Hand-over after the customer visit: four-axis palletizing robot arm

The customer builds palletizing cells and sells them to packers of bags, boxes and bottles. They want a floor-mounted arm to put behind their own fence, with their own gripper, and expect 300 a year. The control cabinet is separate.

**Work**
- Carries 160 kg, gripper included; the load is up to 800 × 600 mm in plan
- Reach 3100 mm from the column's axis to the tool's axis
- Turns at least ±140° about the column
- At least 90°/s for column and arms, 250°/s for the tool's turn
- The tool face stays within 0.5° of level, loaded, anywhere
- Repeats within ±0.5 mm
- Two shifts a day; must hold its load when power fails

**Site**
- 400 V three-phase, 8 kW; IP40; dusty packing halls
- At most 1200 kg, with feet inside 900 × 900 mm
- Moved by forklift, forks 100 × 45 mm

**Must fit**
- Floor plates with M24 anchors at (±360, ±280) and (±280, ±360) mm
- Grippers with six M10 on a 125 mm circle, eight M6 on 55 mm, and two 5.5 mm dowels on the 125 mm circle
- At the wrist: two 8 mm air lines and an eight-pole signal socket

**Money and shop**
Works cost should stay under €15,000 without the cabinet. The customer compares us with arms at that level.

We are a machine shop that finishes castings and bar, with a jobbing foundry nearby. At this volume we can pay for patterns, but not for dies or moulds. Assembly has one hoist and two fitters.

**Design reasoning**

**What 160 kg at 3100 mm asks of the joints**

The payload weighs 1570 N. At full reach it alone tips the column with 1570 N × 3.1 m = 4.9 kN m; with the arms I estimate 9 kN m. Three cases size the arm: holding the load with the lower arm far forward, holding it with the forearm level, and a brake stop with the arms stretched. The tool must also stay level, although both arms swing.

**Keeping drives off the arm**

A drive at the elbow is the obvious layout. Its motor and reducer weigh about 58 kg, which would add 58 × 9.81 × 1.26 = 717 N m to the shoulder. Instead, J2 and J3 sit on one line at the shoulder, left and right. J2 swings the lower arm. J3 swings a 400 mm crank, whose push rod moves the forearm's tail, so J3 sets the forearm's angle to the floor whatever J2 does.

For levelling, a fifth motor at the wrist would have to hold 1570 N × 0.254 m = 399 N m from the payload alone. It would cost another servo and reducer, against the price aim. Two parallelograms do it passively: turret horn, rear rod, bell crank, upper rod and wrist mast. Opposite levers are equal, (−380, 165) at the rear and (232, 210) in front, so the flange keeps its angle.

The arms are 1260 and 1300 mm long, and open to 155°. That gives 2499 mm from shoulder to wrist; with 350 mm in front of the column and 254 mm to the tool's axis, the reach is 3103 mm. A forearm of 1280 mm would reach 3084, and the last 16 mm would need 158.6°, too close to the end buffer at 159°. The longer forearm costs J3 about 40 N m.

**Holding the lower arm**

Payload, forearm and wrist, about 325 kg, hang on the elbow: 325 × 9.81 × 1.26 = 4.0 kN m. The lower arm brings the total to about 4900 N m. J2's reducer is rated at 4000, so the choice is a larger drive or a balancer.

I choose a nitrogen cylinder that pulls between the elbow and an ear 234 mm above the shoulder. Its 80 mm bore and 30 mm rod leave 4320 mm², so 15 bar gives 6.5 kN. With the arm 84° forward the gas is compressed and pulls 16.6 kN on a 233 mm lever. That takes 3900 N m off J2. A fast stroke may reach 56 bar; where the barrel is thinnest under gas, 4 mm round the gauge port, the hoop stress is 5.6 × 82 / 8 = 57 MPa. At the port's edge it is about 2.5 times that, 140, against S355's yield of 355; fatigue there has still to be calculated.

**Four drives**

- **J1:** 35:1 hollow cycloidal reducer behind an 86/20 spur stage, rated 3140 N m, peak 7840. The hollow lets the cables rise on the axis; a motor on the axis would push them outside, where ±158° of turning drags them. With an estimated 2490 kg m² at full reach, peak torque gives 3.1 rad/s², so 90°/s takes 0.5 s.
- **J2:** 150:1, rated 4000 N m, peak 10,000. It has the same type of 5.5 kW motor, fan and cover as J1.
- **J3:** 165:1, rated 2400 N m, peak 6000. Payload and wrist ask (160 + 55) × 9.81 × 1.30 = 2740 N m with the forearm level. The forearm adds to this, while crank and push rod, which hang behind, take some off; I estimate 2790 in all. That is above the rating. I estimate a mean of 2290 over a cycle, only 5% below it. So the reducer's life stays open: it must be worked out from the customer's cycle, and a larger reducer fitted if it falls short.
- **J4:** 87:1, 200 N m rated, 500 peak. An 800 × 600 mm load has 13.3 kg m²; reaching 250°/s in 0.2 s takes 290 N m. Its crossed-roller main bearings carry the payload, with 1000 N m of tilt in the fastest swing against 1160; the customer must confirm how deep the load hangs, which sets this tilt.

**Push rod and crank in a brake stop**

J3's brake holds 72 × 165 = 11,900 N m. With the arms at 155° the crank's lever shrinks to 400 × sin 25° = 169 mm, so the rod sees 70 kN. It runs 42 mm behind its pins to clear the arm, so it bends too. A solid bar, 52 × 42 mm, has 32 MPa of pull and 155 of bending, about 190 together. The crank's neck has 190 too. EN-GJS-500-7 iron yields at 320. One casting avoids welds in that path.

The levelling rods carry far less: about 5 kN at rest with the forearm 25° up. Tube of 35 × 5 mm has 11 MPa, and a brake stop triples it to 33, against the 355 at which S355 yields, so welded rods serve.

**Pivots without play**

Play at any pivot between arms, rods and wrist shows at the tool, so all nine of these run on preloaded taper rollers. In forks, flanged trunnions slide in from both sides and a shim sets the preload; jacking threads push them off again. Overhung pivots use a pin of hardened and tempered 42CrMo4, with a spacer faced to suit.

**Iron from patterns**

Base, turret, both arms, wrist, crank, bell crank and push rod are sand-cast ductile iron. Welded steel arms would need many plates, jigs and stress relief for each robot; a pattern is paid once and 300 a year carry it. Cores make the arms hollow, with side walls of about 14 mm in the lower arm and 10 mm in the forearm. This asks for 1° of draft, 3 mm of machining stock and windows that carry the cores. Motor adapters are cast iron; pins, caps and spacers are turned, and the J1 gears hobbed and case-hardened. Covers and brackets are laser-cut sheet. Buffers and grommets are milled or turned from polyurethane plate, which needs no mould.

**Lines through a turning column**

Eleven lines enter a connector box behind the base and lie in a loop on the base's floor. About 1.4 m shares J1's twist, some 113° per metre. They rise through a 68 mm sleeve. Five go on to the wrist, gripped by a grommet at each end of the lower arm and one at the forearm, with free bows at elbow and wrist. The elbow's bow is 345 mm long and needs 335 with the arms wide open.

**Building and servicing it**

The base stands on a trestle. J1's reducer goes in, then the turret and its motor. J3's reducer follows, with crank and push rod. The lower arm is hoisted in from above, and while it hangs on the one hoist, the two fitters lift in J2's reducer, 40 kg, from the left. Forearm, wrist, levelling linkage and balancer come next, then the connector box and base floor. Grease nipples and the battery hatch are reached from outside. J4's fill plug lies in the middle of the tool flange, so the gripper may have to come off for it.

**Check against the brief**

- **Payload 160 kg:** to be tested. Peak torques suffice at rest, J2 needing 4900 N m of 10,000 without gas and J3 2790 of 6000, but J3 exceeds its rating with the forearm level.
- **Reach 3100 mm:** met; 350 + 2499 + 254 = 3103 mm.
- **Turn ±140°:** met, ±158°.
- **Speeds:** met; J1 just under 120°/s, J2 120, J3 108, J4 288.
- **Level within 0.5°:** to be tested; estimate 0.26° with the forearm 25° up.
- **±0.5 mm:** to be tested.
- **Two shifts:** to be tested, J3's reducer first, once its life is worked out.
- **Holding without power:** met; J2's brake holds 72 × 150 = 10,800 N m against 4900, even without gas, and J3's 11,900 against 2790.
- **400 V, 8 kW:** voltage met; power to be tested over a cycle, as the motors' ratings add up to 16.4 kW; above 8 kW, the moves must be slowed.
- **IP40:** to be tested, the fans' own small motors too. The fan covers stand outside the servo motors' closed housings and only have to keep fingers off the fans. A 12 mm finger can't pass their 5 mm slots; their other ends are open, but begin 98 mm from the motor's face and the fans 470 mm, so the fans lie 372 mm deep.
- **1200 kg:** met, 1085 kg.
- **Feet in 900 mm square:** met, about 802 mm.
- **Forks:** met; pockets are 150 × 87 mm, with about 115 mm of width clear beside the foot ribs.
- **Anchors, gripper pattern, air and signals:** met; eight 26 mm holes at the plates' anchors, six M10 and two 5.5 mm dowel holes on 125 mm, eight M6 on 55, two 8 mm unions and an eight-pole socket.
- **€15,000:** not costed; quotes are needed before release. Passive levelling, one motor type for J1 and J2, and sand castings serve it.

Weak spots remain. The buffers hold the drives' peak torque, but not a run at full speed, so the controller's limits and the brakes must stop that. For this the cabinet gets a safety-rated monitor of position and speed on J1, J2, J3 and the angle between the arms, to performance level d, category 3, of ISO 13849-1. Its ends are ±158° on J1, −40 and 84° on J2, −25 and 65° on J3, and 65 and 155° between the arms. Toward each end it allows only a speed from which the brakes can still stop the arm; above that it cuts the drives' torque and opens two brake contactors in series. Whether the motors' encoders suit it must be checked. The stopping angles with 160 kg have to be measured, and may lower the speed allowed near the ends. The brakes can load the reducers of J1, J2 and J3 above their peak ratings; the supplier must confirm those stops. The forearm's elbow hub and the lower arm are heavy enough to hide shrinkage voids, so the first castings are to be sectioned or radiographed.

I won't release the robot for sale before a first one has passed the stopping tests with the monitor.

design.py (build123d, millimetres) builds the pieces and their assembly, and ends with product, the parts list, where each made piece names the folder of its shop programs. Its other words: bodies: what moves as one, the first standing still; joins: how the copies of a body hold; joints: a tree, each at 0 in the pose drawn; loops: pins that close a linkage; couples: gears, screws, belts and cables; cables: drawn only; order: each copy with the way it comes from, and how far; show: about six seconds of the product at work; stands: false if it is held, hung or bolted down; mounted: what a wall, door or bench holds; yearly: how many are made in a year; spec: the ratings, loads, sizes and flows of such a product; drives: what moves each axis; tools: tool points with their payload. Part 1 of 5:

FILE: design.py
"""Four-axis palletizing robot: 160 kg at 3100 mm reach.

Links are built with x forward, y to the robot's left and z up, each about its own pivot; round pieces about z.
"""
import functools
import math
from collections import namedtuple

from build123d import *


# ---------------------------------------------------------------- axes and links
SHOULDER_OUT, SHOULDER_UP = 350, 631
LOWER_ARM, FOREARM, CRANK = 1260, 1300, 400
J4_OUT, FLANGE_DOWN = 254, 139
REAR_LEVER = (-380, 165)  # turret horn from the shoulder, and bell crank's rear eye from the elbow (x, z)
FRONT_LEVER = (232, 210)  # bell crank's front eye from the elbow, and mast eye from the wrist pivot
EAR_UP = 234  # balancer pin above the shoulder
PUSH_Y, UPPER_ROD_Y, REAR_ROD_Y, BALANCER_Y = -88, -171, -282, 258  # planes in which the rods work

# ---------------------------------------------------------------- shop standards
STOCK = 3  # machining stock on castings
DRAFT = 1
LEAD_IN = 1  # chamfer at the mouth of a seat
SLIP = 0.04  # comes off a pilot, or a journal under a standing load, that is put in by hand (f6)
GRIP = 0.02  # by which a journal is larger than its bearing (m5)
CUP_GRIP = 0.05  # by which a bore is smaller than its bearing's cup (P7)
PITCH = {3: 0.5, 4: 0.7, 5: 0.8, 6: 1, 8: 1.25, 10: 1.5, 12: 1.75, 16: 2}
TAP_DRILL = {3: 2.5, 4: 3.3, 5: 4.2, 6: 5, 8: 6.8, 10: 8.5, 12: 10.2, 16: 14}
CLEARANCE = {3: 3.4, 4: 4.5, 5: 5.5, 6: 6.6, 8: 9, 10: 11, 12: 13.5, 16: 17.5}
HEAD = {3: 5.5, 4: 7, 5: 8.5, 6: 10, 8: 13, 10: 16, 12: 18, 16: 24}
KEY = {3: 2.5, 4: 3, 5: 4, 6: 5, 8: 6, 10: 8, 12: 10, 16: 14}
COUNTERBORE = {6: 11, 8: 14, 10: 17, 12: 19, 16: 26}
BUTTON = {4: (7.6, 2.2, 2.5), 5: (9.5, 2.75, 3), 10: (17.5, 5.5, 6)}  # ISO 7380: head diameter, height, key
HOLD_DOWN = 8.5  # holes that hold a large casting on the machine
DOWEL, DOWEL_FIT = (8, 24), 0.03  # ISO 8734: pressed half way into a hole that is reamed so much under, and a slip fit in one so much over
ZERO_PIN, ZERO_KEY = 6, 6.35  # each axis is zeroed link to link: J2 and J3 by a pin through two reamed holes, J1 and J4 by a key in two grooves
UP = (Align.CENTER, Align.CENTER, Align.MIN)
DOWN = (Align.CENTER, Align.CENTER, Align.MAX)

Hub = namedtuple("Hub", "x y r")  # a circle that an outline wraps
Fillet = namedtuple("Fillet", "r z radius")  # a rounded corner of a turned section
Bolts = namedtuple("Bolts", "size points")
Holes = namedtuple("Holes", "face points d depth size thread pitch sink", defaults=(0, 0, 0, None))
Seat = namedtuple("Seat", "face spot steps cored")  # faced over the diameter spot, then bored in steps (diameter, depth)
Strip = namedtuple("Strip", "t radius width legs angles holes")  # bent sheet; a hole is (leg, along, across, diameter, slot length)


# ---------------------------------------------------------------- construction helpers
def polar(r, angle):
    return r * math.cos(math.radians(angle)), r * math.sin(math.radians(angle))


def ring(pcd, count, first=0):
    return [polar(pcd / 2, first + 360 * k / count) for k in range(count)]


def groups(pcd, *offsets):
    """Points in four groups, one on each side of a square neck."""
    return [polar(pcd / 2, 90 * k + a) for k in range(4) for a in offsets]


def grid(xs, ys):
    return [(x, y) for x in xs for y in ys]


def mirrored(bolts):
    """The same pattern, seen from the other side."""
    return Bolts(bolts.size, [(x, -y) for x, y in bolts.points])


def facing(way, x=0, y=0, z=0):
    """A plane at x, y, z that looks along way."""
    normal = Vector(*[(way[1] == name) * (1 if way[0] == "+" else -1) for name in "XYZ"])
    return Plane((x, y, z), (0, 1, 0) if way[1] == "X" else (1, 0, 0), normal)


def side(y):
    """The plane of a side view at y: its points are (x, z), and it looks along -y."""
    return facing("-Y", y=y)


def front(x):
    """The plane of a front view at x: its points are (y, z)."""
    return facing("+X", x=x)


def flipped(plane):
    return Plane(plane.origin, plane.x_dir, -plane.z_dir)


def outline(*nodes):
    """A face through nodes, anticlockwise: (x, y) is a corner, (x, y, r) a rounded one, and a Hub is wrapped."""
    centres = [Vector(n[0], n[1]) for n in nodes]
    wraps = [n.r if isinstance(n, Hub) else 0 for n in nodes]
    lines = []
    for k in range(len(nodes)):
        j = (k + 1) % len(nodes)
        step = centres[j] - centres[k]
        lean = math.atan2(step.Y, step.X) - math.acos((wraps[k] - wraps[j]) / step.length)
        out = Vector(math.cos(lean), math.sin(lean))
        lines.append([centres[k] + out * wraps[k], centres[j] + out * wraps[j]])
    ways = [(b - a).normalized() for a, b in lines]
    edges = []
    for k, node in enumerate(nodes):
        if len(node) == 3 and not wraps[k]:
            back = node[2] * math.tan(math.radians(ways[k - 1].get_angle(ways[k])) / 2)
            lines[k - 1][1], lines[k][0] = centres[k] - ways[k - 1] * back, centres[k] + ways[k] * back
    for k, node in enumerate(nodes):
        if len(node) == 3:
            edges.append(Edge.make_tangent_arc(lines[k - 1][1], ways[k - 1], lines[k][0]))
        edges.append(Edge.make_line(*lines[k]))
    return Face(Wire(edges))


def rounded(x0, x1, y0, y1, r):
    return outline((x0, y0, r), (x1, y0, r), (x1, y1, r), (x0, y1, r))


def corner_ends(nodes, k):
    """A corner of a turned section: (r, z, c) gives two points, c from it along each face, and a Fillet the ends of its arc."""
    node, others = nodes[k], (nodes[k - 1], nodes[(k + 1) % len(nodes)])
    if len(node) == 2:
        return [node]
    angle = Vector(others[0][0] - node[0], others[0][1] - node[1]).get_angle(Vector(others[1][0] - node[0], others[1][1] - node[1]))
    setback = node[2] / math.tan(math.radians(angle / 2)) if isinstance(node, Fillet) else node[2]
    return [tuple(a + (b - a) * setback / math.dist(node[:2], other[:2]) for a, b in zip(node[:2], other[:2])) for other in others]


def chamfered(nodes):
    return [point for k in range(len(nodes)) for point in corner_ends(nodes, k)]


def section(nodes):
    """Half a round piece, (r, z), ready to be revolved about z."""
    face = Face(Wire.make_polygon([(r, 0, z) for r, z in chamfered([n[:2] if isinstance(n, Fillet) else n for n in nodes])]))
    for node in nodes:
        if isinstance(node, Fillet):
            face = face.fillet_2d(node.radius, face.vertices().sort_by_distance((node.r, 0, node.z))[:1])
    return face


def creases(part, least=25):
    """The edges of part at which its faces meet at more than least degrees."""
    faces = {}
    for face in part.faces():
        for edge in face.edges():
            faces.setdefault(edge, []).append(face)
    return [e for e, f in faces.items() if len(f) == 2 and f[0].normal_at(e @ 0.5).get_angle(f[1].normal_at(e @ 0.5)) > least]


def slab(profile, y0, y1, radius=0, draft=0):
    """A side view's profile between y0 and y1, its edges rounded; draft falls both ways from its middle."""
    with BuildPart() as part:
        if draft:
            extrude(side((y0 + y1) / 2) * profile, amount=(y1 - y0) / 2, taper=draft)
            mirror(about=side((y0 + y1) / 2))
        else:
            extrude(side(y1) * profile, amount=y1 - y0, dir=(0, -1, 0))
        if radius:
            fillet(part.edges().group_by(Axis.Y)[0] + part.edges().group_by(Axis.Y)[-1], radius)
    return part.part


def tapped(face, points, size, thread, through=0):
    """Holes tapped thread deep, blind unless drilled through a wall of that thickness."""
    return Holes(face, points, TAP_DRILL[size], through or thread + 3 * PITCH[size], size, thread, PITCH[size])


def cleared(face, bolts, depth, sunk=0):
    return Holes(face, bolts.points, CLEARANCE[bolts.size], depth, sink=(COUNTERBORE[bolts.size], sunk) if sunk else None)


def port(face, points, depth, thread, sink=None):
    """Holes for M10 x 1 plugs and fittings."""
    return Holes(face, points, 9, depth, 10, thread, 1, sink)


def dowel_holes(face, points, slip=False, depth=DOWEL[1] / 2 + 1):
    return Holes(face, points, DOWEL[0] + (DOWEL_FIT if slip else -DOWEL_FIT), depth)


def key_groove(face, x0, x1, depth):
    """Cuts a groove for the zero key, along x of face."""
    with BuildSketch(face) as slot:
        with Locations(((x0 + x1) / 2, 0)):
            SlotCenterToCenter(x1 - x0, ZERO_KEY)
    extrude(slot.sketch, amount=-depth, mode=Mode.SUBTRACT)


def nipple_hole(face, depth):
    """For a grease nipple, drilled through to the room between two bearings."""
    return tapped(face, [(0, 0)], 6, 8, depth)


def hole_tools(holes):
    """What drill, tap and counterbore take out. Threads are plain, at their major diameter."""
    nodes, top = [], STOCK if holes.sink else 0
    for d, depth in (holes.sink or (0, 0), (holes.size, holes.thread), (holes.d, holes.depth)):
        if depth and -depth < top:
            nodes += [(d / 2, top), (d / 2, -depth)]
            top = -depth
    tool = Solid.revolve(section([(0, nodes[0][1]), *nodes, (0, top)]), 360, Axis.Z)
    return [holes.face * Pos(x, y) * tool for x, y in holes.points]


def seat_tool(seat):
    """What facing and boring take out."""
    nodes, top = [(0, STOCK + 1), (seat.spot / 2, STOCK + 1), (seat.spot / 2, 0)], 0
    for d, depth in seat.steps:
        nodes += [(d / 2, top, LEAD_IN) if not top else (d / 2, top), (d / 2, -depth)]
        top = -depth
    return seat.face * Solid.revolve(section([*nodes, (0, top)]), 360, Axis.Z)


def cut_holes(*sets):
    if sets:
        add([tool for holes in sets for tool in hole_tools(holes)], mode=Mode.SUBTRACT)


def cut_seats(*seats):
    add([seat_tool(seat) for seat in seats], mode=Mode.SUBTRACT)


def back_face(seat, thickness):
    """Where the washer of a seat's pin bears, faced through the bore."""
    with Locations(seat.face.offset(-thickness)):
        Cylinder(PIN_RECESS[0] / 2, STOCK + 1, align=DOWN, mode=Mode.SUBTRACT)


def bosses(seats, margin, height):
    """Raises a round boss under each seat of the casting that is being built, with stock on its face."""
    add([Solid.make_cylinder((s.spot - margin) / 2, height + STOCK, s.face.offset(-height)) for s in seats])


def core_holes(seats):
    add([Solid.make_cylinder(s.cored / 2, depth + STOCK, s.face.offset(-depth)) for s, depth in seats], mode=Mode.SUBTRACT)


def machined(casting, seats, holes):
    with BuildPart() as part:
        add(casting)
        cut_seats(*seats)
        cut_holes(*holes)
    return part.part


def turned(profile, *holes):
    with BuildPart() as part:
        revolve(section(profile), Axis.Z)
        cut_holes(*holes)
    return part.part


def legs(strip):
    """The plane of each leg's underside, with x along the leg from its start."""
    place, planes = Location(), []
    for length, angle in zip(strip.legs, (*strip.angles, 0)):
        planes.append(Plane(place))
        centre = strip.radius + strip.t if angle > 0 else -strip.radius
        place = place * Pos(length, 0, centre) * Rot(0, -angle, 0) * Pos(0, 0, -centre)
    return planes


def bent(strip):
    planes = legs(strip)
    with BuildPart() as part:
        for plane, length, angle in zip(planes, strip.legs, (*strip.angles, 0)):
            with Locations(plane):
                Box(length, strip.width, strip.t, align=(Align.MIN, Align.CENTER, Align.MIN))
            if angle:
                centre = plane.from_local_coords((length, 0, strip.radius + strip.t if angle > 0 else -strip.radius))
                end = plane * Face.make_rect(strip.width, strip.t, facing("+X", length, 0, strip.t / 2))
                revolve(end, Axis(centre, (0, -angle, 0)), abs(angle))
        for leg, along, across, d, slot in strip.holes:
            with BuildSketch(planes[leg]):
                with Locations((along, across)):
                    if slot:
                        SlotCenterToCenter(slot, d)
                    else:
                        Circle(d / 2)
            extrude(amount=strip.t, mode=Mode.SUBTRACT)
    return part.part


# ---------------------------------------------------------------- bought drives inside
# Servo: z = 0 is the flange's face, the shaft points to -z, the sockets to +x. sockets: (y, z, reach, block, thread).
Servo = namedtuple("Servo", "frame length cap cap_d flange pilot shaft shaft_length key bolts tip_screw sockets")
BIG_FLANGE = Bolts(12, ring(200, 4, 45))  # 180 frame: spigot 114.3, four holes on 200, shaft 35 x 79
FAN_SERVO = Servo(180, 385, 50, 120, 20, 114.3, 35, 79, 10, BIG_FLANGE, 8, ((-30, 62, 122, 38, 24), (24, 62, 112, 26, 16), (0, 31, 104, 18, 12)))
BARE_SERVO = FAN_SERVO._replace(length=303, cap=55, sockets=((0, 224, 122, 38, 24), (0, 330, 96, 32, 16)))
WRIST_SERVO = Servo(80, 160, 36, 62, 8, 70, 19, 30, 6, Bolts(6, ring(90, 4, 45)), 4, ((0, 95, 50, 26, 20), (0, 135, 50, 22, 16)))
MOTOR_PILOT = 3  # height of a motor's spigot
PLUG_GRIP, PLUG_THREAD = 22, 10

# Cycloidal reducer: z = 0 is the carrier's face. flange: (diameter, from, to); levels: carrier flange, main bearing, disc, planet.
# fill: the port in the carrier's face, from which new grease passes the gears on its way to the vent and the drain at the motor's end.
Reducer = namedtuple("Reducer", "body length flange bolts sunk carrier nose out levels race crank planet mouth end ratio fill", defaults=(None,))
J1_REDUCER = Reducer(380, 131, (440, 23, 48), Bolts(12, ring(412, 16, 11.25)), 9, 336, 4,
                     Bolts(16, [polar(145, group + a) for group in (-55, 65, 185) for a in (-27, -6, 6, 27)]), (34, 20, 16, 10), 316, 104, 50, 80, Bolts(6, ring(104, 4)), 35)
J2_REDUCER = Reducer(262, 123, (304, 80, 100), Bolts(10, ring(282, 18)), 10, 228, 8,
                     Bolts(12, ring(200, 16, 11.25)), (28, 18, 15, 10), 206, 58, 44, 210, Bolts(8, groups(238, -11, 11)), 150, (0, -35))
J3_REDUCER = Reducer(228, 113, (264, 66, 82), Bolts(8, ring(246, 20)), 8, 196, 7,
                     Bolts(12, ring(168, 18, 10)), (27, 16, 13, 9), 178, 50, 38, 186, Bolts(6, groups(208, -11, 0, 11)), 165, (0, 30))
# The payload hangs on J4's main bearings, which have rollers: 4700 N in a brake stop, and 1000 N m of tilt in the fastest swing.
J4_REDUCER = Reducer(116, 62, (140, 23, 35), Bolts(6, ring(127, 12, 15)), 0, 100, 4,
                     Bolts(8, ring(80, 8)), (12, 7, 4, 4), 92, 27, 20, 40, None, 87, (0, 0))
J4_VENT, PLUG_WAY, PLUG_SPOT = (0, 49), 16, (16, 2)  # in the top of J4's case, beside the motor; the hole through which a plug is reached, and a plug's spot face
J3_DOWELS = ring(246, 2, 9)  # pressed into the case's flange, between its screws
DOWEL_SLOT = (10, 13, 3.5)  # length, depth and corner of their radial slots in the cheek: the dowels take torque, and the case's spigot alone centres it
INPUT_BEARING, INPUT_SHOULDER = (110, 140, 16), 4  # 61822: two in J1's carrier bear the centre gear's sleeve
DRAIN_ANGLE, DRAIN_Z, DRAIN_LENGTH = 212, 108, 104  # J1's grease leaves at the bottom of its case, by a pipe through the base
RING_PINS, ECCENTRIC = 40, 0.006  # the cranks' throw, as a share of the body's diameter
REGISTER = 3  # depth to which a link grips its carrier
J1_CARRIER_Z, J2_CARRIER_Y, J3_CARRIER_Y, J4_CARRIER_Z = 226, 145, -159, -120
J1_MOTOR_Z, J2_MOTOR_Y, J3_MOTOR_Y, J4_MOTOR_Z = 378, 365, -397, -41

# J1's spur stage
GEAR_MODULE, PINION_TEETH, GEAR_TEETH, BACKLASH = 2.5, 20, 86, 0.12
J1_MOTOR_XY = polar(GEAR_MODULE * (PINION_TEETH + GEAR_TEETH) / 2, 115)
GEAR_Z, GEAR_WIDTH, GEAR_BORE, GEAR_SUNK = 241, 20, 100, 8
GEAR_BOLTS = Bolts(8, ring(122, 6))
INPUT_HUB, INPUT_GAP, KEYWAY_LENGTH = 60, 5, 50  # the hub that the seal runs on, and its distance from the motor's face
SLEEVE_IN, SLEEVE_FLANGE, SLEEVE_LENGTH = 68, (120, 6), 186  # cable sleeve through J1
CORD, GROOVE = 3, (4, 2.4)  # O-rings, and their grooves' width and depth
CHAMBER_RING = 248  # the O-ring between J1's carrier and the turret

# Taper roller bearings: bore, outside, width in all, of cone and of cup, corner, roller, rollers, and the cones' geometry.
Bearing = namedtuple("Bearing", "bore od t b cw corner roller n angle lean apex s")
B30206 = Bearing(30, 62, 17.25, 16, 14, 1, 7.5, 16, 13.856, 11.927, -100.123, 111.295)
B30208 = Bearing(40, 80, 19.75, 18, 16, 1.5, 9.4, 17, 13.856, 11.992, -131.026, 144.387)
B30210 = Bearing(50, 90, 21.75, 20, 17, 1.5, 9.4, 20, 15.996, 14.12, -127.99, 143.474)
ABUTMENT, CAGE_ROOM = 3.5, 57  # the catalogue keeps room for the cages: no more than this much shoulder behind a cup, and this bore free in front of a 30206
SHIM, SHIM_RINGS = 0.5, {30: 42, 40: 50, 50: 62}  # DIN 988, bore: outside; picked from 0.1 to 1 thick to preload each fork's bearings
SUPPORT_BEARING, FLOAT = (140, 190, 24), 0.5  # 61928-2RS C3, between the crank's hub and the lower arm; the reducers locate both, so its outer ring floats
SEAL_28, SEAL_40, SEAL_45, SEAL_50, SEAL_60, SEAL_70, SEAL_80 = (28, 40, 7), (40, 62, 7), (45, 62, 8), (50, 72, 8), (60, 80, 8), (70, 90, 10), (80, 100, 10)

# Fork pivots: a flanged trunnion slides from each side into a bearing of the inner link. outer, inner, hub: half widths.
# Where a pivot has a grease nipple, its seals' lips look outward, so that old grease leaves under them
Fork = namedtuple("Fork", "outer inner hub bearing seal pilot cap thick bolts thread")
ELBOW_FORK = Fork(140, 81, 78, B30210, SEAL_70, 72, 140, 12, Bolts(10, ring(116, 6, 30)), 22)
WRIST_FORK = Fork(98, 63, 60, B30208, SEAL_60, 62, 115, 10, Bolts(10, ring(94, 4)), 24)
ROD_FORK = Fork(54, 31, 29, B30206, SEAL_45, 48, 100, 8, Bolts(8, ring(80, 6, 30)), 15)

# Overhung pivots: a pin clamped in one link, two bearings under a cap in the other.
# They stand back to back on a shoulder, so that their load centres are 35 apart: a rod's 290 N m of tilt puts 11 kN on one, of the 44 that it bears.
EYE_D, EYE_WIDTH, CAP_SPIGOT, CAP_THICK, CAP_HOLLOW = 94, 50, 6, 12, 9.5
EYE_BORE, EYE_SHOULDER, CONE_SUNK, EYE_SPIGOT = B30206.od - CUP_GRIP, (53, 6.5), 1, 2.5  # the shoulder's bore and width
OUTER_CUP = CONE_SUNK + B30206.t  # from the cap's face to the back of each cup
INNER_CUP = OUTER_CUP + EYE_SHOULDER[1]
FRONT_CAP, REAR_CAP, HUB_CAP = Bolts(8, ring(75, 4)), Bolts(6, ring(78, 6, 30)), Bolts(8, ring(98, 6))
PIN_EYE_D, PIN_EYE_WIDTH, PIN_SEAT, PIN_BOSS, PIN_RECESS, PIN_COLLAR = 86, 46, 40, 40, (52, 10), 54
PIN_GRIP = PIN_BOSS - PIN_RECESS[1]  # between a pin's collar and its washer
PIN_WASHER, PIN_BOLTS = (49, 8), Bolts(8, ring(22, 3))  # hardened and tempered: it bridges the pin's seat under the screws' 75 kN, and would dish at 170
END_WASHER, END_BOLT = (38, 4), Bolts(10, [(0, 0)])  # hardened and tempered too: it bridges the bore of a cone or a ball under its screw
CRANK_GAP, HORN_GAP, MAST_GAP = 7, 27, 54  # from the link that clamps the pin to the link that turns on it
ROD_D, ROD_WALL, ROD_SOCKET = 35, 5, 4  # levelling rods: tube, and the depth at which it sits in an eye

# The harness has five lines that go on through the arms
GROMMET_T, CABLE_GRIP = 12, 0.3
ARM_GROMMET, ARM_GROMMET_BOLTS, ARM_CABLE_WAY = (44, 76, GROMMET_T), Bolts(5, [(0, -29), (0, 29)]), 34


def cup_depth(fork):
    """From the inner link's face to the back of its bearing."""
    return fork.seal[2] + 1 + fork.bearing.t


def fork_seats(fork, x=0, y=0, z=0, spot=8):
    """The two cheeks of a fork: seats for the trunnions, and their tapped holes."""
    faces = [facing("+Y", x, y + fork.outer, z), facing("-Y", x, y - fork.outer, z)]
    return ([Seat(f, fork.cap + spot, [(fork.pilot, fork.outer - fork.inner + 1)], fork.pilot - 2 * STOCK) for f in faces],
            [tapped(f, fork.bolts.points, fork.bolts.size, fork.thread) for f in faces])


def hub_seats(fork, x, spot):
    """The shoulder between the cups is bored through, so that it clears the cages and a drift reaches each cup's back."""
    faces, shoulder = [facing("+Y", x, fork.hub), facing("-Y", x, -fork.hub)], fork.bearing.od - 2 * ABUTMENT
    return [Seat(f, spot, [(fork.bearing.od - CUP_GRIP, cup_depth(fork)), (shoulder, fork.hub + 0.5)], shoulder - 2 * STOCK) for f in faces]


def housing_seats(face, spot):
    """An overhung pivot's bores: the outer cup's and the shoulder's from the cap's side, the inner cup's and the seal's from the other."""
    cored = EYE_SHOULDER[0] - 2 * STOCK
    return [Seat(face, spot, [(EYE_BORE, OUTER_CUP), (EYE_SHOULDER[0], INNER_CUP + 1)], cored), Seat(flipped(face.offset(-EYE_WIDTH)), spot, [(EYE_BORE, EYE_WIDTH - INNER_CUP)], cored)]


def grommet_way(face):
    """Cores the hole under an arm's grommet."""
    with Locations(face):
        Cylinder(ARM_CABLE_WAY / 2, 50, mode=Mode.SUBTRACT)


# ---------------------------------------------------------------- base
DRUM_R, DRUM_FOOT, DRUM_TOP = 288, 8, 200
DRUM_ROOM = [(-267, -212, 150), (240, -212, 130), (240, 212, 130), (-267, 212, 150)]  # plan of the hollow
LEDGE_UNDER = 148
ANCHORS = grid((-360, 360), (-280, 280)) + grid((-280, 280), (-360, 360))  # M24 anchors
FOOT_PLAN = [(240, -80), (470, -98, 12), (502, -62, 12), (502, 62, 12), (470, 98, 12), (240, 80)]
FOOT_TOP = [(230, 0), (510, 0), (510, 55), (230, 86)]
FOOT_SOLE, FOOT_HOLLOW, FOOT_HOLD = 335, (255, 428, 58, 44), 412  # the hollow: 45 short of its start, its end, half width, height
FOOT_RIB = [(270, 60), (400, 60), (284, 135)]
POCKET, POCKET_WALL, POCKET_IN = (113, 395, 63, 184), 13, 232  # forklift pocket: half length, outside, bottom, top
BOX_BOSS, BOX_Z = (-352, 131, 30, 196), 103  # seat of the connector box: face, half width, bottom, top
CABLE_WAY, EARTH_Y = (-96, 58, BOX_Z - 45, BOX_Z + 42), 90  # behind the box
MARK_RECESS, MARK_Z = (256, 38, 116), 149
MARK_FACE, MARK_PIN, MARK_PIN_DEPTH = facing("+X", MARK_RECESS[0], 0, MARK_Z), 26, 19  # a dowel above its screw keeps J1's zero plate from swivelling
FLOOR, FLOOR_BOLTS = (572, 2.28), Bolts(5, ring(554, 8, 22.5))  # a sheet closes the hollow from below, and the harness lies on it
LOOP_R, LOOP_STEP, LOOP_BUNDLE = 165, 30, 58  # the harness's loop: radius to its corners, degrees between them, and the bundle's width
LOOP_POST, LOOP_POST_THREAD = (20, 74), 16  # three pairs of posts keep the loop in its track
LOOP_POSTS = [polar(polar(LOOP_R, LOOP_STEP / 2)[0] + way * (LOOP_BUNDLE + LOOP_POST[0]) / 2, a) for a in (285, 15, 105) for way in (-1, 1)]
FLOOR_SCREWS = Bolts(FLOOR_BOLTS.size, FLOOR_BOLTS.points + LOOP_POSTS)
BASE_STOPS, POST_D, POST_SEAT = [polar(255, 170), polar(255, -170)], 36, 36  # each post stands so deep in a bore
BOX_SIZE, BOX_WALL = (250, 126, 85), 6
BOX_BOLTS = Bolts(6, grid((-115, 115), (-53, 53)))
BASE_SEATS = [Seat(facing("+Z", z=DRUM_TOP), 2 * DRUM_R + 4, [(J1_REDUCER.flange[0] + 4, DRUM_TOP - J1_CARRIER_Z + J1_REDUCER.flange[2]), (J1_REDUCER.body + 0.4, DRUM_TOP - LEDGE_UNDER + 1)], J1_REDUCER.body - 2 * STOCK)]
POST_SEATS = [Seat(facing("+Z", x, y, DRUM_TOP), POST_D + 2, [(POST_D, POST_SEAT)], 0) for x, y in BASE_STOPS]
DRAIN = Rot(0, 0, DRAIN_ANGLE) * Location(facing("+X", J1_REDUCER.body / 2, 0, DRAIN_Z))
BASE_HOLD = Holes(facing("+Z", z=75), ring(2 * FOOT_HOLD, 4, 45), HOLD_DOWN, 35)
BASE_TOP_HOLES = [tapped(facing("+Z", z=J1_CARRIER_Z - J1_REDUCER.flange[2]), J1_REDUCER.bolts.points, 12, 30, 30),
                  tapped(facing("+Z", z=DRUM_TOP - POST_SEAT), BASE_STOPS, 10, DRUM_TOP - POST_SEAT - LEDGE_UNDER, DRUM_TOP - POST_SEAT - LEDGE_UNDER)]
ANCHOR_HOLES = Holes(facing("+Z", z=63), ANCHORS, 26, 64, sink=(50, 12))
MARK_PIN_HOLE = dowel_holes(MARK_FACE, [(0, MARK_PIN)], depth=MARK_PIN_DEPTH + 4)
BASE_JIG_HOLES = [tapped(MARK_FACE, [(0, 0)], 8, 14), tapped(facing("-Z", z=DRUM_FOOT), FLOOR_BOLTS.points, FLOOR_BOLTS.size, 16),
                  tapped(facing("-X", BOX_BOSS[0], 0, BOX_Z), [*BOX_BOLTS.points, (EARTH_Y, 0)], 6, 18),
                  Holes(Plane(DRAIN).offset(DRUM_R - J1_REDUCER.body / 2), [(0, 0)], 18, 24)]


@functools.cache
def foot():
    with BuildPart() as part:
        extrude(Plane.XY.offset(DRUM_FOOT) * outline(*FOOT_PLAN), amount=90, taper=DRAFT)
        add(slab(outline(*FOOT_TOP), -120, 120), mode=Mode.INTERSECT)
        fillet([e for e in part.faces().sort_by(Axis.Z)[-1].edges() if e.center().X > FOOT_PLAN[0][0] + 10], 5)
        with BuildSketch(Plane.XY.offset(DRUM_FOOT)):
            add(outline(*FOOT_PLAN))
            split(bisect_by=front(FOOT_SOLE))
        extrude(amount=-DRUM_FOOT - STOCK)
        with BuildPart():
            extrude(Plane.XY.offset(DRUM_FOOT) * rounded(FOOT_RIB[0][0], FOOT_RIB[1][0], -15, 15, 6), amount=130, taper=DRAFT)
            add(slab(outline(*FOOT_RIB), -20, 20), mode=Mode.INTERSECT)
    return part.part


@functools.cache
def base_casting():
    half, out, low, high = POCKET
    with BuildPart() as base:
        with BuildSketch(Plane.XY.offset(DRUM_FOOT)):
            Circle(DRUM_R)
        extrude(amount=DRUM_TOP + STOCK - DRUM_FOOT, taper=DRAFT)
        with PolarLocations(0, 4, 45):
            add(foot())
        extrude(front(0) * rounded(-out, out, low, high, 10), amount=half, both=True)
        for a, b in ((POCKET_IN, out - POCKET_WALL), (POCKET_WALL - out, -POCKET_IN)):
            extrude(front(-180) * rounded(a, b, low + POCKET_WALL + 8, high - POCKET_WALL, 14), amount=360, mode=Mode.SUBTRACT)
        face, wide, bottom, top = BOX_BOSS
        extrude(front(face) * rounded(-wide, wide, bottom, top, 10), amount=110)
        extrude(Plane.XY * outline(*DRUM_ROOM) & Face(Wire.make_circle(DRUM_R - 21)), amount=LEDGE_UNDER, dir=(0, 0, 1), mode=Mode.SUBTRACT)
        extrude(front(face) * rounded(*CABLE_WAY, 15), amount=140, mode=Mode.SUBTRACT)
        extrude(front(face + 26) * rounded(20 - wide, wide - 20, CABLE_WAY[2], top - 18, 15), amount=50, mode=Mode.SUBTRACT)
        start, end, wide, tall = FOOT_HOLLOW
        with BuildSketch(Plane.XY.offset(-STOCK)):
            with PolarLocations(0, 4, 45):
                add(rounded(start + 45, end, -wide, wide, 20))
        extrude(amount=tall + STOCK, mode=Mode.SUBTRACT)
        core_holes([(BASE_SEATS[0], DRUM_TOP)])
        extrude(front(MARK_RECESS[0]) * rounded(-MARK_RECESS[1], MARK_RECESS[1], MARK_RECESS[2], DRUM_TOP + 20, 4), amount=50, mode=Mode.SUBTRACT)
    return base.part


def make_base():
    with BuildPart() as base:
        add(machined(base_casting(), BASE_SEATS + POST_SEATS, [BASE_HOLD, ANCHOR_HOLES, *BASE_TOP_HOLES, *BASE_JIG_HOLES, MARK_PIN_HOLE]))
        split(bisect_by=Plane.XY)  # the soles are faced
    return base.part


def make_base_floor():
    with BuildPart() as floor:
        with BuildSketch():
            Circle(FLOOR[0] / 2)
            with Locations(*FLOOR_SCREWS.points):
                Circle(CLEARANCE[FLOOR_SCREWS.size] / 2, mode=Mode.SUBTRACT)
        extrude(amount=FLOOR[1])
    return floor.part


LOOP_POST_PROFILE = [(0, LOOP_POST[1]), (LOOP_POST[0] / 2, LOOP_POST[1], 3), (LOOP_POST[0] / 2, 0, 0.5), (0, 0)]
LOOP_POST_HOLE = tapped(facing("-Z"), [(0, 0)], FLOOR_SCREWS.size, LOOP_POST_THREAD)


def make_loop_post():
    return turned(LOOP_POST_PROFILE, LOOP_POST_HOLE)


# ---------------------------------------------------------------- turret
CHEEK, LEFT_IN, RIGHT_IN = 225, 165, -172  # machined outer faces, and the inner ones
SKIRT_R, SKIRT_Z, TUB_Z, FLOOR_Z, RIM_Z, TUB_R = 190, J1_CARRIER_Z - REGISTER, 282, 298, 368, 245
DISH_R, DISH_Z, DISH_SUNK, CHAMBER_R, CHAMBER_Z = 164, 282, 2, 116, 265  # screw floor, and the gear chamber under it
NOSE = [(301, TUB_Z), (430, 442)]
NOSE_CONE = [(312, TUB_Z), (690, 702)]  # rounds the nose's two corners
NOSE_WINDOW = [(-28, 335, 5), (28, 335, 5), (60, 392, 5), (-60, 392, 5)]
HORN = (SHOULDER_OUT + REAR_LEVER[0], SHOULDER_UP + REAR_LEVER[1])
HORN_Y = REAR_ROD_Y + PIN_EYE_WIDTH / 2 + HORN_GAP  # outer face of the horn's boss
EAR_Y, EAR_GRIP = 190, 33  # the ear's inner face as cast, and its thickness under the washer
LEFT_CHEEK = [(-260, TUB_Z), NOSE[0], (505, 545, 30), Hub(SHOULDER_OUT, SHOULDER_UP, 173), (150, 690, 150), (50, RIM_Z, 25), (-260, RIM_Z)]
RIGHT_CHEEK = [(-260, TUB_Z), NOSE[0], (456, 474, 12), (456, 520, 40), Hub(SHOULDER_OUT, SHOULDER_UP, 143), Hub(*HORN, 46), (-8, 560, 300), (2, RIM_Z, 15), (-260, RIM_Z)]
HORN_WINDOW = [(47, RIM_Z + 2, 12), (135, RIM_Z + 2, 12), (186, 480, 100), (186, 752, 10), (22, 786, 10), (14, 735, 40), (42, 560, 200)]
CHEEK_SLOT = [(178, 360, 10), (235, 358, 10), (298, 442, 10), (252, 466, 10)]
CHEEK_POCKET = [(104, 352, 12), (229, 355, 12), (300, 415, 12), (200, 500, 12), (152, 500, 12)]
EAR = [(290, 785), (410, 785), (388, 815, 30), Hub(SHOULDER_OUT, SHOULDER_UP + EAR_UP, 36), (312, 815, 30)]
EAR_TOP = SHOULDER_UP + EAR_UP + 34  # a flat that it stands on while its foot is cut
POINTER, POINTER_Y = [(310, 760), (385, 755), (350, 816, 6), (330, 816, 6)], (RIGHT_IN - 16, RIGHT_IN - 2)
J2_ZERO, J3_ZERO = (-10, 170), (-148, 0)  # from the shoulder: the zero pin goes through the pointer into the lower arm, and through the right cheek into the crank
WINDOW_BLEND = 4
GUSSETS, GUSSET = (-40, -21, 21, 40), [(SKIRT_R - 12, SKIRT_Z + 3), (SKIRT_R + 2, SKIRT_Z + 3), (298, TUB_Z - 8), (298, TUB_Z + 4), (SKIRT_R - 12, TUB_Z + 4)]
NOSE_LUG, NOSE_SLOT = (228, 290, 36, 246), (28, 262)  # carries J1's buffer: from, to, half width, underside; the slot that keys it: width, floor
NOSE_PLAY = 0.3  # by which that slot is wider than its block, which meets a flank before its screws meet their holes
TOWER_R, TOWER_BORE, TOWER_PLATE, TOWER_FLOOR = 64, 68, 22, GEAR_Z - 6
STOP_RADIUS, STOP_Y, STOP_SIZE, STOP_PAD = 208, (150, 198), (56, 44), 20  # J2's buffers
STOP_ANGLES = (-2.5, 135.5)  # where their faces lie about the shoulder, from the horizontal
STOP_BOLTS = Bolts(12, [(-15, 0), (15, 0)])
STOP_SHELF = (58, 24, 52)  # each block stands on a shelf that takes its thrust: its reach toward the shoulder, and its thickness at the tip and at the root
ELBOW_PAD, ELBOW_PAD_BOLTS = (62, 38, 22), Bolts(8, [(-15, 0), (15, 0)])
PAD_PLATE_T = 3.04  # the steel under such a pad, which the screws clamp
CRANK_R, CRANK_EYE_R, CRANK_WAIST = 106, 52, 270  # the crank's sides run from its boss to its waist, and on to its eye
CRANK_TAPER = math.degrees(math.asin(CRANK_R / math.hypot(CRANK_WAIST, CRANK_EYE_R)) - math.atan2(CRANK_EYE_R, CRANK_WAIST))
CRANK_STOP, CRANK_SPOT = -27, (66, -134)  # J3's angle at which the crank comes down on its pad, and where: ahead of the waist, and y
CRANK_PAD = Plane(Pos(SHOULDER_OUT, CRANK_SPOT[1], SHOULDER_UP) * Rot(0, CRANK_STOP, 0) * Pos(-CRANK_WAIST, 0, -CRANK_EYE_R) * Rot(0, CRANK_TAPER, 0) * Pos(CRANK_SPOT[0], 0, -ELBOW_PAD[2] - PAD_PLATE_T))
CRANK_LEDGE = (100, 22, 48)  # carries that pad, on the strut between the right cheek's windows: length before they trim it, reach past the pad's middle, depth
NOSE_STOP_BOLTS = Bolts(12, [(247, 0), (273, 0)])
COLLAR_BOLTS = Bolts(5, ring(120, 2))  # of the cable grip over the sleeve
DISH_SPOT, KEY_NOTCH = 26, 28  # spot faces for screws and plugs, and the notches in the motor's plate that let a key down to them
NOTCHES = [(82, 0), (148, 180), (169, 225)]  # the screw's angle, and the way that its notch opens
CHEEK_MIDDLES = ((RIGHT_IN - CHEEK + STOCK) / 2, (LEFT_IN + CHEEK - STOCK) / 2)  # where cores and pattern meet


def stop_frame(angle):
    """The middle of a shoulder buffer's block, on the face of its lug; y looks toward the arm's lug."""
    way = 1 if angle < 90 else -1
    radial = Vector(polar(1, angle)[0], 0, polar(1, angle)[1])
    toward = Vector(-radial.Z, 0, radial.X) * way
    centre = Vector(SHOULDER_OUT, STOP_Y[1], SHOULDER_UP) + radial * STOP_RADIUS - toward * (STOP_PAD + STOP_SIZE[1] / 2)
    return Plane(centre, radial * way, (0, -1, 0))


def stop_lug(angle, top):
    """The side view of a shoulder buffer's lug up to top, in its stop_frame: the shelf alone, or with the wall behind the block."""
    (reach, tip, root), (wide, high) = STOP_SHELF, [size / 2 for size in STOP_SIZE]
    corners = [(-reach, -high - root, 6), (wide, -high - tip, 6), (wide, top, 3), (-reach, top, 3)]
    return outline(*(corners if angle < 90 else [(-x, *rest) for x, *rest in reversed(corners)]))


HORN_FACE = facing("+Y", HORN[0], HORN_Y + EYE_WIDTH, HORN[1])
CAP_ROOM = (-80, 64, -80, 54)  # cast into the horn, round that face, for its cap
HORN_SEATS = housing_seats(HORN_FACE, EYE_D + 6)
TURRET_SEATS = {
    "foot": Seat(facing("-Z", z=SKIRT_Z), 2 * SKIRT_R + 4, [(J1_REDUCER.carrier, REGISTER)], 2 * CHAMBER_R),
    "tower": Seat(facing("+Z", *J1_MOTOR_XY, J1_MOTOR_Z), 240, [(FAN_SERVO.pilot, 5), (SEAL_60[1], 17)], TOWER_BORE),
    "sleeve": Seat(facing("-Z", z=CHAMBER_Z - 2), SEAL_80[1] + 26, [(SEAL_80[1], SEAL_80[2] + 0.5)], SEAL_80[0] + 6),
    "left": Seat(facing("+Y", SHOULDER_OUT, CHEEK, SHOULDER_UP), 324, [(J2_REDUCER.body, CHEEK - LEFT_IN + 1)], J2_REDUCER.body - 2 * STOCK),
    "ear": Seat(facing("+Y", SHOULDER_OUT, CHEEK, SHOULDER_UP + EAR_UP), 66, [(PIN_SEAT, CHEEK - EAR_Y + 1)], PIN_SEAT - 2 * STOCK),
    "right": Seat(facing("-Y", SHOULDER_OUT, -CHEEK, SHOULDER_UP), 276, [(J3_REDUCER.body, CHEEK + RIGHT_IN + 1)], J3_REDUCER.body - 2 * STOCK),
    "horn": HORN_SEATS[0],
    "horn's back": HORN_SEATS[1],
}
TURRET_HOLES = {
    "tower": tapped(TURRET_SEATS["tower"].face, BIG_FLANGE.points, 12, TOWER_PLATE + 4),
    "left": tapped(TURRET_SEATS["left"].face, J2_REDUCER.bolts.points, 10, 30, CHEEK - LEFT_IN),
    "right": tapped(TURRET_SEATS["right"].face, J3_REDUCER.bolts.points, 8, 26),
    "horn": tapped(HORN_FACE, REAR_CAP.points, 6, 16),
    "carrier": cleared(facing("+Z", z=DISH_Z), mirrored(J1_REDUCER.out), DISH_Z - J1_CARRIER_Z)._replace(sink=(DISH_SPOT, DISH_SUNK)),
    "grease": port(facing("+Z", z=DISH_Z), [(10, -92), (-85, -30)], DISH_Z - CHAMBER_Z, DISH_Z - CHAMBER_Z, (DISH_SPOT, DISH_SUNK)),  # one to fill, one to vent
    "collar": tapped(facing("+Z", z=DISH_Z), COLLAR_BOLTS.points, 5, 10),
    "nose": tapped(facing("-Z", z=NOSE_SLOT[1]), NOSE_STOP_BOLTS.points, 12, 22),
    "front stop": tapped(stop_frame(STOP_ANGLES[0]), STOP_BOLTS.points, 12, CHEEK - STOCK - STOP_Y[1], CHEEK - STOCK - STOP_Y[1]),
    "rear stop": tapped(stop_frame(STOP_ANGLES[1]), STOP_BOLTS.points, 12, CHEEK - STOCK - STOP_Y[1], CHEEK - STOCK - STOP_Y[1]),
    "crank's pad": tapped(CRANK_PAD, ELBOW_PAD_BOLTS.points, 8, 15),
    "J2's zero": Holes(facing("-Y", SHOULDER_OUT, POINTER_Y[0], SHOULDER_UP), [J2_ZERO], ZERO_PIN, POINTER_Y[1] - POINTER_Y[0]),
    "J3's zero": Holes(facing("-Y", SHOULDER_OUT, STOCK - CHEEK, SHOULDER_UP), [J3_ZERO], ZERO_PIN, CHEEK - STOCK + RIGHT_IN),
    "drain": Holes(facing("+Z", z=FLOOR_Z), [polar(208, end + a) for end in (0, 180) for a in (-29, -12, 0, 12, 29)], HOLD_DOWN, FLOOR_Z - TUB_Z),  # also hold it on the machine
    "hold": Holes(side(-CHEEK + STOCK), [(10, 600), (100, 790)], HOLD_DOWN, CHEEK - STOCK + RIGHT_IN),
}


def nose_slot(stock=0):
    half = (NOSE_SLOT[0] + NOSE_PLAY) / 2 - stock
    return Plane.XY.offset(NOSE_SLOT[1] - stock) * rounded(NOSE_LUG[0] - 12, NOSE_LUG[1] + 12, -half, half, 10)


def dowel_slots():
    (length, _, corner), half = DOWEL_SLOT, (DOWEL[0] + DOWEL_FIT) / 2
    return [TURRET_SEATS["right"].face * Pos(x, y) * Rot(0, 0, math.degrees(math.atan2(y, x))) * rounded(-length / 2, length / 2, -half, half, corner) for x, y in J3_DOWELS]


@functools.cache
def turret_casting():
    out = CHEEK - STOCK
    (x0, z0), (x1, z1) = NOSE
    with BuildPart() as turret:
        add(slab(outline(*LEFT_CHEEK), LEFT_IN, out, 5, DRAFT))
        add(slab(outline(*RIGHT_CHEEK), -out, RIGHT_IN, 5, DRAFT))
        add(slab(outline((-260, z0), (x0, z0), (x1, z1), (x1 - 26, z1 + 3), (150, RIM_Z), (-260, RIM_Z)), *CHEEK_MIDDLES))
        with BuildPart(mode=Mode.INTERSECT):  # a cone in front, a cylinder behind
            revolve(section([(0, z0), *NOSE_CONE, (NOSE_CONE[1][0], 950), (0, 950)]), Axis.Z)
            split(bisect_by=front(-60))
            Cylinder(TUB_R, 950, align=UP)
        with BuildPart(mode=Mode.SUBTRACT):  # the tub's hollow
            add(slab(outline((-250, FLOOR_Z), (x0 - 12, FLOOR_Z, 20), (x1 - 10, z1 + 20), (-250, z1 + 20)), RIGHT_IN, LEFT_IN))
            with BuildPart(mode=Mode.INTERSECT):
                revolve(section([(0, z0), *[(r - 30, z) for r, z in NOSE_CONE], (0, NOSE_CONE[1][1])]), Axis.Z)
                split(bisect_by=front(-60))
                Cylinder(TUB_R - 18, 950, align=UP)
        length, reach, depth = CRANK_LEDGE
        extrude(CRANK_PAD * rounded(-length / 2, length / 2, RIGHT_IN - 10 - CRANK_SPOT[1], reach, 4), amount=-depth)
        for window in (HORN_WINDOW, CHEEK_SLOT):
            add(slab(outline(*window), -CHEEK, CRANK_SPOT[1] + reach + 1), mode=Mode.SUBTRACT)
        add(slab(outline(*CHEEK_POCKET), out - 12, CHEEK), mode=Mode.SUBTRACT)
        cheeks = turret.faces().filter_by(Plane.XZ).group_by(Axis.Y)
        fillet([edge for face in cheeks[0] + cheeks[-1] for window in face.inner_wires() for edge in window.edges()], WINDOW_BLEND)
        add(slab(outline(*CHEEK_POCKET), LEFT_IN - 1, LEFT_IN + 22), mode=Mode.SUBTRACT)
        extrude(front(x0) * outline(*NOSE_WINDOW), amount=140, mode=Mode.SUBTRACT)
        add(slab(outline(*EAR), EAR_Y, out - 1, 4))
        split(bisect_by=Plane.XY.offset(EAR_TOP), keep=Keep.BOTTOM)
        add(slab(outline(*POINTER), *POINTER_Y))
        for angle in STOP_ANGLES:
            frame, (wide, high) = stop_frame(angle), [size / 2 for size in STOP_SIZE]
            extrude(frame * rounded(-wide - 4, wide + 4, -high, high + 24, 3), amount=60, mode=Mode.SUBTRACT)
            extrude(frame * stop_lug(angle, high + 4), amount=out - STOP_Y[1], dir=(0, 1, 0))
            extrude(frame * stop_lug(angle, -high), amount=STOP_Y[1] - STOP_Y[0], dir=(0, -1, 0))
        with Locations((0, 0, SKIRT_Z - STOCK)):
            Cylinder(SKIRT_R, TUB_Z - SKIRT_Z + STOCK + 2, align=UP)
        with Locations(*[Rot(0, 0, a) for a in GUSSETS]):
            add(slab(outline(*GUSSET), -8, 8))
        extrude(Plane.XY.offset(NOSE_LUG[3]) * rounded(*NOSE_LUG[:2], -NOSE_LUG[2], NOSE_LUG[2], 6), amount=TUB_Z - NOSE_LUG[3] + 2)
        extrude(nose_slot(STOCK), amount=NOSE_LUG[3] - NOSE_SLOT[1], mode=Mode.SUBTRACT)
        with Locations((0, 0, DISH_Z)):
            Cylinder(DISH_R, 30, align=UP, mode=Mode.SUBTRACT)
        with Locations((*J1_MOTOR_XY, DISH_Z - 2)):
            Cylinder(TOWER_R, J1_MOTOR_Z - DISH_Z, align=UP)
        with BuildSketch(Plane.XY.offset(J1_MOTOR_Z + STOCK)):
            with Locations(J1_MOTOR_XY):
                RectangleRounded(FAN_SERVO.frame + 6, FAN_SERVO.frame + 6, 30)
            with Locations(*[Pos(*polar(math.hypot(*J1_REDUCER.out.points[0]), angle)) * Rot(0, 0, opens) for angle, opens in NOTCHES]):
                SlotCenterPoint((20, 0), (0, 0), KEY_NOTCH, mode=Mode.SUBTRACT)
        extrude(amount=-TOWER_PLATE - STOCK)
        with Locations((0, 0, CHAMBER_Z)):
            Cylinder(CHAMBER_R, 60, align=DOWN, mode=Mode.SUBTRACT)
        bosses([TURRET_SEATS[name] for name in ("left", "right", "ear", "sleeve")], 8, 10)
        extrude(HORN_FACE * rounded(*CAP_ROOM, 8), amount=20, mode=Mode.SUBTRACT)
        bosses(HORN_SEATS, 6, EYE_WIDTH / 2)
        core_holes([(TURRET_SEATS[name], depth) for name, depth in (("tower", J1_MOTOR_Z - TOWER_FLOOR), ("sleeve", 30), ("left", 70), ("ear", 40), ("right", 60), ("horn", 60))])
    return turret.part

def make_turret():
    with BuildPart() as turret:
        add(machined(turret_casting(), TURRET_SEATS.values(), TURRET_HOLES.values()))
        back_face(TURRET_SEATS["ear"], EAR_GRIP)
        extrude(dowel_slots(), amount=DOWEL_SLOT[1], dir=(0, 1, 0), mode=Mode.SUBTRACT)
        extrude(nose_slot(), amount=NOSE_LUG[3] - NOSE_SLOT[1], mode=Mode.SUBTRACT)
        with BuildSketch(Plane.XY.offset(J1_CARRIER_Z)):  # the O-ring's groove
            Circle((CHAMBER_RING + CORD + GROOVE[0]) / 2)
            Circle((CHAMBER_RING + CORD - GROOVE[0]) / 2, mode=Mode.SUBTRACT)
        extrude(amount=GROOVE[1], mode=Mode.SUBTRACT)
    return turret.part


# ---------------------------------------------------------------- lower arm
ARM_FRONT, ARM_REAR, ARM_WALL = 130, -39, 14
LEFT_LEG, RIGHT_LEG, WAIST = (104, 146), (-105, -78), 102
WINDOW_Z, WAIST_Z, CREASE_Z, WEB_Z = 185, 380, 846, 1103
ARM_SIDE = [Hub(0, 0, ARM_FRONT - 1), (ARM_FRONT, CREASE_Z, 300), (108, 1090, 400), Hub(0, LOWER_ARM, 73), (ARM_REAR - 3, 1050, 500), (ARM_REAR, 230, 260)]
ARM_FACE = [(RIGHT_LEG[0], -150), (LEFT_LEG[1], -150), (LEFT_LEG[1], WINDOW_Z + 5, 200), (WAIST, WAIST_Z, 200), (WAIST, CREASE_Z, 300), (138, 1090, 300), (138, 1350),
            (-138, 1350), (-138, 1090, 300), (RIGHT_LEG[0], CREASE_Z, 300)]
RAMP_TOP = 72
RAMP = [(ARM_FRONT + 4, CREASE_Z - 18), (200, CREASE_Z - 18), (200, 1350), (-100, 1350), (-100, 930), (ARM_REAR - 4, 930), (-14, WEB_Z, 8), (RAMP_TOP, WEB_Z, 8)]
FORK_GAP = [(-96, CREASE_Z - 20), (94, CREASE_Z - 20), (ELBOW_FORK.inner, WEB_Z - 20, 300), (ELBOW_FORK.inner, 1360), (-ELBOW_FORK.inner, 1360), (-ELBOW_FORK.inner, WEB_Z - 20, 300)]
ROOM_SIDE = [(ARM_REAR + ARM_WALL, WINDOW_Z + 16, 10), (ARM_FRONT - ARM_WALL, WINDOW_Z + 16, 10), (ARM_FRONT - ARM_WALL, CREASE_Z - 4, 100), (RAMP_TOP - 11, WEB_Z - ARM_WALL, 8),
             (-2, WEB_Z - ARM_WALL, 8), (ARM_REAR + ARM_WALL, 935, 100)]
ROOM_FACE = [(-91, 150), (128, 150), (88, WAIST_Z, 200), (88, CREASE_Z - 30, 200), (70, 1120), (-70, 1120), (-91, CREASE_Z - 30, 200)]
DIAMOND_X, DIAMOND_Z, DIAMOND_PITCH, DIAMOND = 45, 398, 149, (33, 58)
ARM_LUG, ARM_LUG_STEPS = (180, 4.5, 126), ((234, 173), (206, 186))  # meets J2's buffers: inner radius, half angle, y; outer radius and y of each step, the wider one passing under the ear's washer
ARM_GROMMET_FACES = [facing("-Z", 45, 0, WINDOW_Z), facing("+Z", 13, 0, WEB_Z)]
RAMP_LEAN = math.degrees(math.atan2(ARM_FRONT + 4 - RAMP_TOP, WEB_Z - CREASE_Z + 18))
RAMP_PAD = Plane(Pos(RAMP_TOP, 0, WEB_Z) * Rot(0, -RAMP_LEAN, 0) * Location(facing("+X", 4, 0, -46)))
OPEN_STOP, TAIL_SPOT = -69, (-205, -47, -5)  # the elbow's angle at which this spot under the forearm's tail meets the rear pad
TAIL_PAD = Plane(Pos(0, 0, LOWER_ARM) * Rot(0, OPEN_STOP, 0) * Pos(*TAIL_SPOT)).offset(-ELBOW_PAD[2] - PAD_PLATE_T)
ZERO_MARK, ZERO_MARK_Y = (J2_ZERO[0] - 12, J2_ZERO[0] + 12, J2_ZERO[1] - 40, J2_ZERO[1] + 10), RIGHT_LEG[0] - 6
ARM_ZERO = Holes(side(ZERO_MARK_Y), [J2_ZERO], ZERO_PIN, 12)
CLIP_BOLTS = Bolts(5, [(0, -14), (0, 14)])
ELBOW_CLIP_FACE = facing("+Z", 44, 0, WEB_Z)
RETAINER, RETAINER_BOLTS = (232, 176, 6.35), Bolts(6, ring(212, 8, 22.5))
WASHER_RING, WASHER_SEAT = (226, 174, 6.35), (232, 168, LEFT_LEG[0] - 2)  # its faced seat inside the left leg: outside, inside, y
LEG_DISH = (104, 22)  # inside that seat: its floor's diameter, and its depth
ARM_FILL = Holes(facing("+Y", y=J2_CARRIER_Y), [(J2_REDUCER.fill[0], -J2_REDUCER.fill[1])], PLUG_WAY, J2_CARRIER_Y - LEFT_LEG[0] - LEG_DISH[1])
ELBOW_SEATS, ELBOW_HOLES = fork_seats(ELBOW_FORK, z=LOWER_ARM)
ARM_SEATS = [Seat(facing("+Y", y=J2_CARRIER_Y + REGISTER), 252, [(J2_REDUCER.carrier, REGISTER)], 0),
             Seat(facing("-Y", y=RIGHT_LEG[0] - 2), 244, [(SUPPORT_BEARING[1], SUPPORT_BEARING[2] + 2 * FLOAT)], SUPPORT_BEARING[1] - 14), *ELBOW_SEATS]
WASHER_SPOT = Seat(side(WASHER_SEAT[2]), WASHER_SEAT[0] + 2, [], WASHER_SEAT[1])
ARM_HOLES = [cleared(facing("+Y", y=J2_CARRIER_Y), J2_REDUCER.out, J2_CARRIER_Y - WASHER_SEAT[2]), tapped(ARM_SEATS[1].face, RETAINER_BOLTS.points, 6, 16), *ELBOW_HOLES]
ARM_JIG_HOLES = [*[tapped(face, ELBOW_PAD_BOLTS.points, 8, 15) for face in (RAMP_PAD, TAIL_PAD)], tapped(ELBOW_CLIP_FACE, CLIP_BOLTS.points, 5, 10),
                 *[tapped(face, ARM_GROMMET_BOLTS.points, 5, 10, 17) for face in ARM_GROMMET_FACES]]


def diamond(z):
    wide, tall = DIAMOND
    return outline((DIAMOND_X, z - tall, 3), (DIAMOND_X + wide, z, 6), (DIAMOND_X, z + tall, 3), (DIAMOND_X - wide, z, 6))


def room(side_view, plane, other_view):
    """The hollow of an arm, from two of its views."""
    with BuildPart() as hollow:
        add(slab(outline(*side_view), -140, 140))
        extrude(plane * outline(*other_view), amount=200, both=True, mode=Mode.INTERSECT)
    return hollow.part


@functools.cache
def lower_arm_casting():
    with BuildPart() as arm:
        extrude(side(0) * outline(*ARM_SIDE), amount=160, taper=DRAFT)
        mirror(about=Plane.XZ)
        extrude(front(0) * outline(*ARM_FACE), amount=200, both=True, mode=Mode.INTERSECT)
        fillet(creases(arm.part), 5)
        extrude(front(0) * rounded(RIGHT_LEG[1], LEFT_LEG[0], -200, WINDOW_Z, 16), amount=200, both=True, mode=Mode.SUBTRACT)
        with BuildPart(mode=Mode.SUBTRACT):
            add(slab(outline(*RAMP), -120, 120))
            extrude(front(0) * outline(*FORK_GAP), amount=210, both=True, mode=Mode.INTERSECT)
        extrude(TAIL_PAD * rounded(-35, 35, -22, 22, 6), amount=-40)
        add(room(ROOM_SIDE, front(0), ROOM_FACE), mode=Mode.SUBTRACT)
        for k in range(4):
            add(slab(diamond(DIAMOND_Z + k * DIAMOND_PITCH), -160, 160), mode=Mode.SUBTRACT)
        for face in ARM_GROMMET_FACES:
            grommet_way(face)
        with BuildSketch(side(LEFT_LEG[0])):
            Circle(WASHER_SEAT[0] / 2)
            Circle(WASHER_SEAT[1] / 2, mode=Mode.SUBTRACT)
        extrude(amount=LEFT_LEG[0] - WASHER_SEAT[2] + STOCK, taper=45)  # sloping flanks leave no square edge when it is faced
        dish = section([(0, 0), (WASHER_SEAT[1] / 2, 0), Fillet(LEG_DISH[0] / 2, LEG_DISH[1], 20), (0, LEG_DISH[1])])
        revolve(facing("+Y", y=LEFT_LEG[0]) * dish, Axis.Y, mode=Mode.SUBTRACT)
        extrude(RAMP_PAD * rounded(-37, 37, -22, 22, 6), amount=-8)
        inner, half, root = ARM_LUG
        for outer, tip in ARM_LUG_STEPS:
            corners = [(*polar(r, 90 + a), 4) for r, a in ((inner, -half), (outer, -half), (outer, half), (inner, half))]
            extrude(side(root) * outline(*corners), amount=root - tip, taper=DRAFT)
        add(slab(rounded(*ZERO_MARK, 4), ZERO_MARK_Y, RIGHT_LEG[0] + 5))
        bosses(ARM_SEATS, 8, 8)
        core_holes([(seat, 70) for seat in ARM_SEATS[1:]])
    return arm.part


def make_lower_arm():
    return machined(lower_arm_casting(), [*ARM_SEATS, WASHER_SPOT], [*ARM_HOLES, *ARM_JIG_HOLES, ARM_FILL, ARM_ZERO])


# ---------------------------------------------------------------- forearm
BEAM, BEAM_WALL, BEAM_PARTING = 58, 10, 12  # half width, wall, height of the mould's joint
TAIL_Y = (PUSH_Y - ROD_FORK.outer + 2, PUSH_Y + ROD_FORK.outer - 2)
BEAM_SIDE = [Hub(-CRANK, 0, 52), (-280, -2, 160), (-110, -6, 60), Hub(0, 0, 74), (150, -1, 160), (360, -5, 1000), Hub(FOREARM, -3, 66), (20, 160, 420), (-200, 118, 300)]
BEAM_PLAN = [(-470, TAIL_Y[0]), (-290, TAIL_Y[0], 150), (-160, -76, 150), (150, -76, 400), (340, -BEAM, 400), (FOREARM + 80, -BEAM), (FOREARM + 80, BEAM), (340, BEAM, 400), (150, 76, 400),
             (-90, 76, 120), (-300, TAIL_Y[1], 120), (-470, TAIL_Y[1])]
BEAM_ROOM_SIDE = [(-296, 4, 8), (-120, 4, 40), (-80, 6, 30), (-40, 56, 30), (40, 56, 30), (70, -26, 6), (150, 10, 150), (360, 6, 1000), (FOREARM - 75, -52, 20), (FOREARM - 75, 56, 20), (20, 149, 410), (-200, 106, 290), (-296, 74, 8)]
BEAM_ROOM_PLAN = [(-300, -128), (-156, -63, 150), (150, -64, 400), (340, BEAM_WALL - BEAM, 400), (FOREARM - 60, BEAM_WALL - BEAM), (FOREARM - 60, BEAM - BEAM_WALL), (340, BEAM - BEAM_WALL, 400), (150, 64, 400), (-86, 62, 100), (-300, -50)]
ROUND_WINDOW, SQUARE_WINDOW = (298, 72, 66, 86), (FOREARM - 168, 17, 52, 68)  # x, z, opening, rim
BEAM_GROMMET = Rot(0, -29, 0) * Pos(72, 0, -76)  # on the slope under the elbow; z looks into the beam
BEAM_GROMMET_FACE = flipped(Plane(BEAM_GROMMET))
TAIL_GAP = 78  # depth of the tail's fork from its pin
BEAM_CLIP_FACE = Plane(Pos(SQUARE_WINDOW[0] - 8, 30, 78) * Rot(0, 4.4, 0))
TAIL_SEATS, TAIL_HOLES = fork_seats(ROD_FORK, -CRANK, PUSH_Y)
BEAM_SEATS = [*hub_seats(ELBOW_FORK, 0, 140), *hub_seats(WRIST_FORK, FOREARM, 120), *TAIL_SEATS]
BEAM_NIPPLES = [nipple_hole(Plane(Rot(0, 30, 0) * Location(facing("-Z", z=-74))), 37), nipple_hole(facing("-Z", FOREARM, 0, -69), 37)]
BEAM_JIG_HOLES = [tapped(BEAM_CLIP_FACE, [(y, x) for x, y in CLIP_BOLTS.points], 5, 12, 15), tapped(BEAM_GROMMET_FACE, ARM_GROMMET_BOLTS.points, 5, 10), *BEAM_NIPPLES]


@functools.cache
def forearm_casting():
    with BuildPart() as arm:
        extrude(Plane.XY.offset(BEAM_PARTING) * outline(*BEAM_PLAN), amount=160, taper=DRAFT)
        mirror(about=Plane.XY.offset(BEAM_PARTING))
        add(slab(outline(*BEAM_SIDE), -160, 100), mode=Mode.INTERSECT)
        fillet(creases(arm.part), 6)
        x, z, opening, rim = ROUND_WINDOW
        with Locations(Location(side(0)) * Pos(x, z)):
            Cylinder(rim / 2, 2 * BEAM + 14)
        x, z, opening, rim = SQUARE_WINDOW
        add(slab(rounded(x - rim / 2, x + rim / 2, z - rim / 2, z + rim / 2, 4), -BEAM - 3, BEAM + 3))
        extrude(BEAM_CLIP_FACE * rounded(-30, 30, -18, 20, 5), amount=-8)
        extrude(BEAM_GROMMET_FACE * rounded(-24, 24, -40, 40, 5), amount=-8)
        add(room(BEAM_ROOM_SIDE, Plane.XY, BEAM_ROOM_PLAN), mode=Mode.SUBTRACT)
        with Locations(Location(side(0)) * Pos(*ROUND_WINDOW[:2])):
            Cylinder(ROUND_WINDOW[2] / 2, 200, mode=Mode.SUBTRACT)
        add(slab(rounded(x - opening / 2, x + opening / 2, z - opening / 2, z + opening / 2, 4), -80, 80), mode=Mode.SUBTRACT)
        grommet_way(BEAM_GROMMET_FACE)
        extrude(rounded(-CRANK - 80, TAIL_GAP - CRANK, PUSH_Y - ROD_FORK.inner, PUSH_Y + ROD_FORK.inner, 6), amount=120, both=True, mode=Mode.SUBTRACT)
        bosses(BEAM_SEATS, 8, 10)
        core_holes([(seat, 120) for seat in BEAM_SEATS[::2]] + [(seat, 40) for seat in BEAM_SEATS[1::2]])
    return arm.part


def make_forearm():
    return machined(forearm_casting(), BEAM_SEATS, TAIL_HOLES + BEAM_JIG_HOLES)


# ---------------------------------------------------------------- J3 crank and its support hub
# With the arms wide open, a stop on J3's brake pulls on the push rod with 70 kN; the crank's neck then has 190 MPa.
CRANK_IN, CRANK_NECK_IN = -122, -117  # inner face of its boss, and of its neck
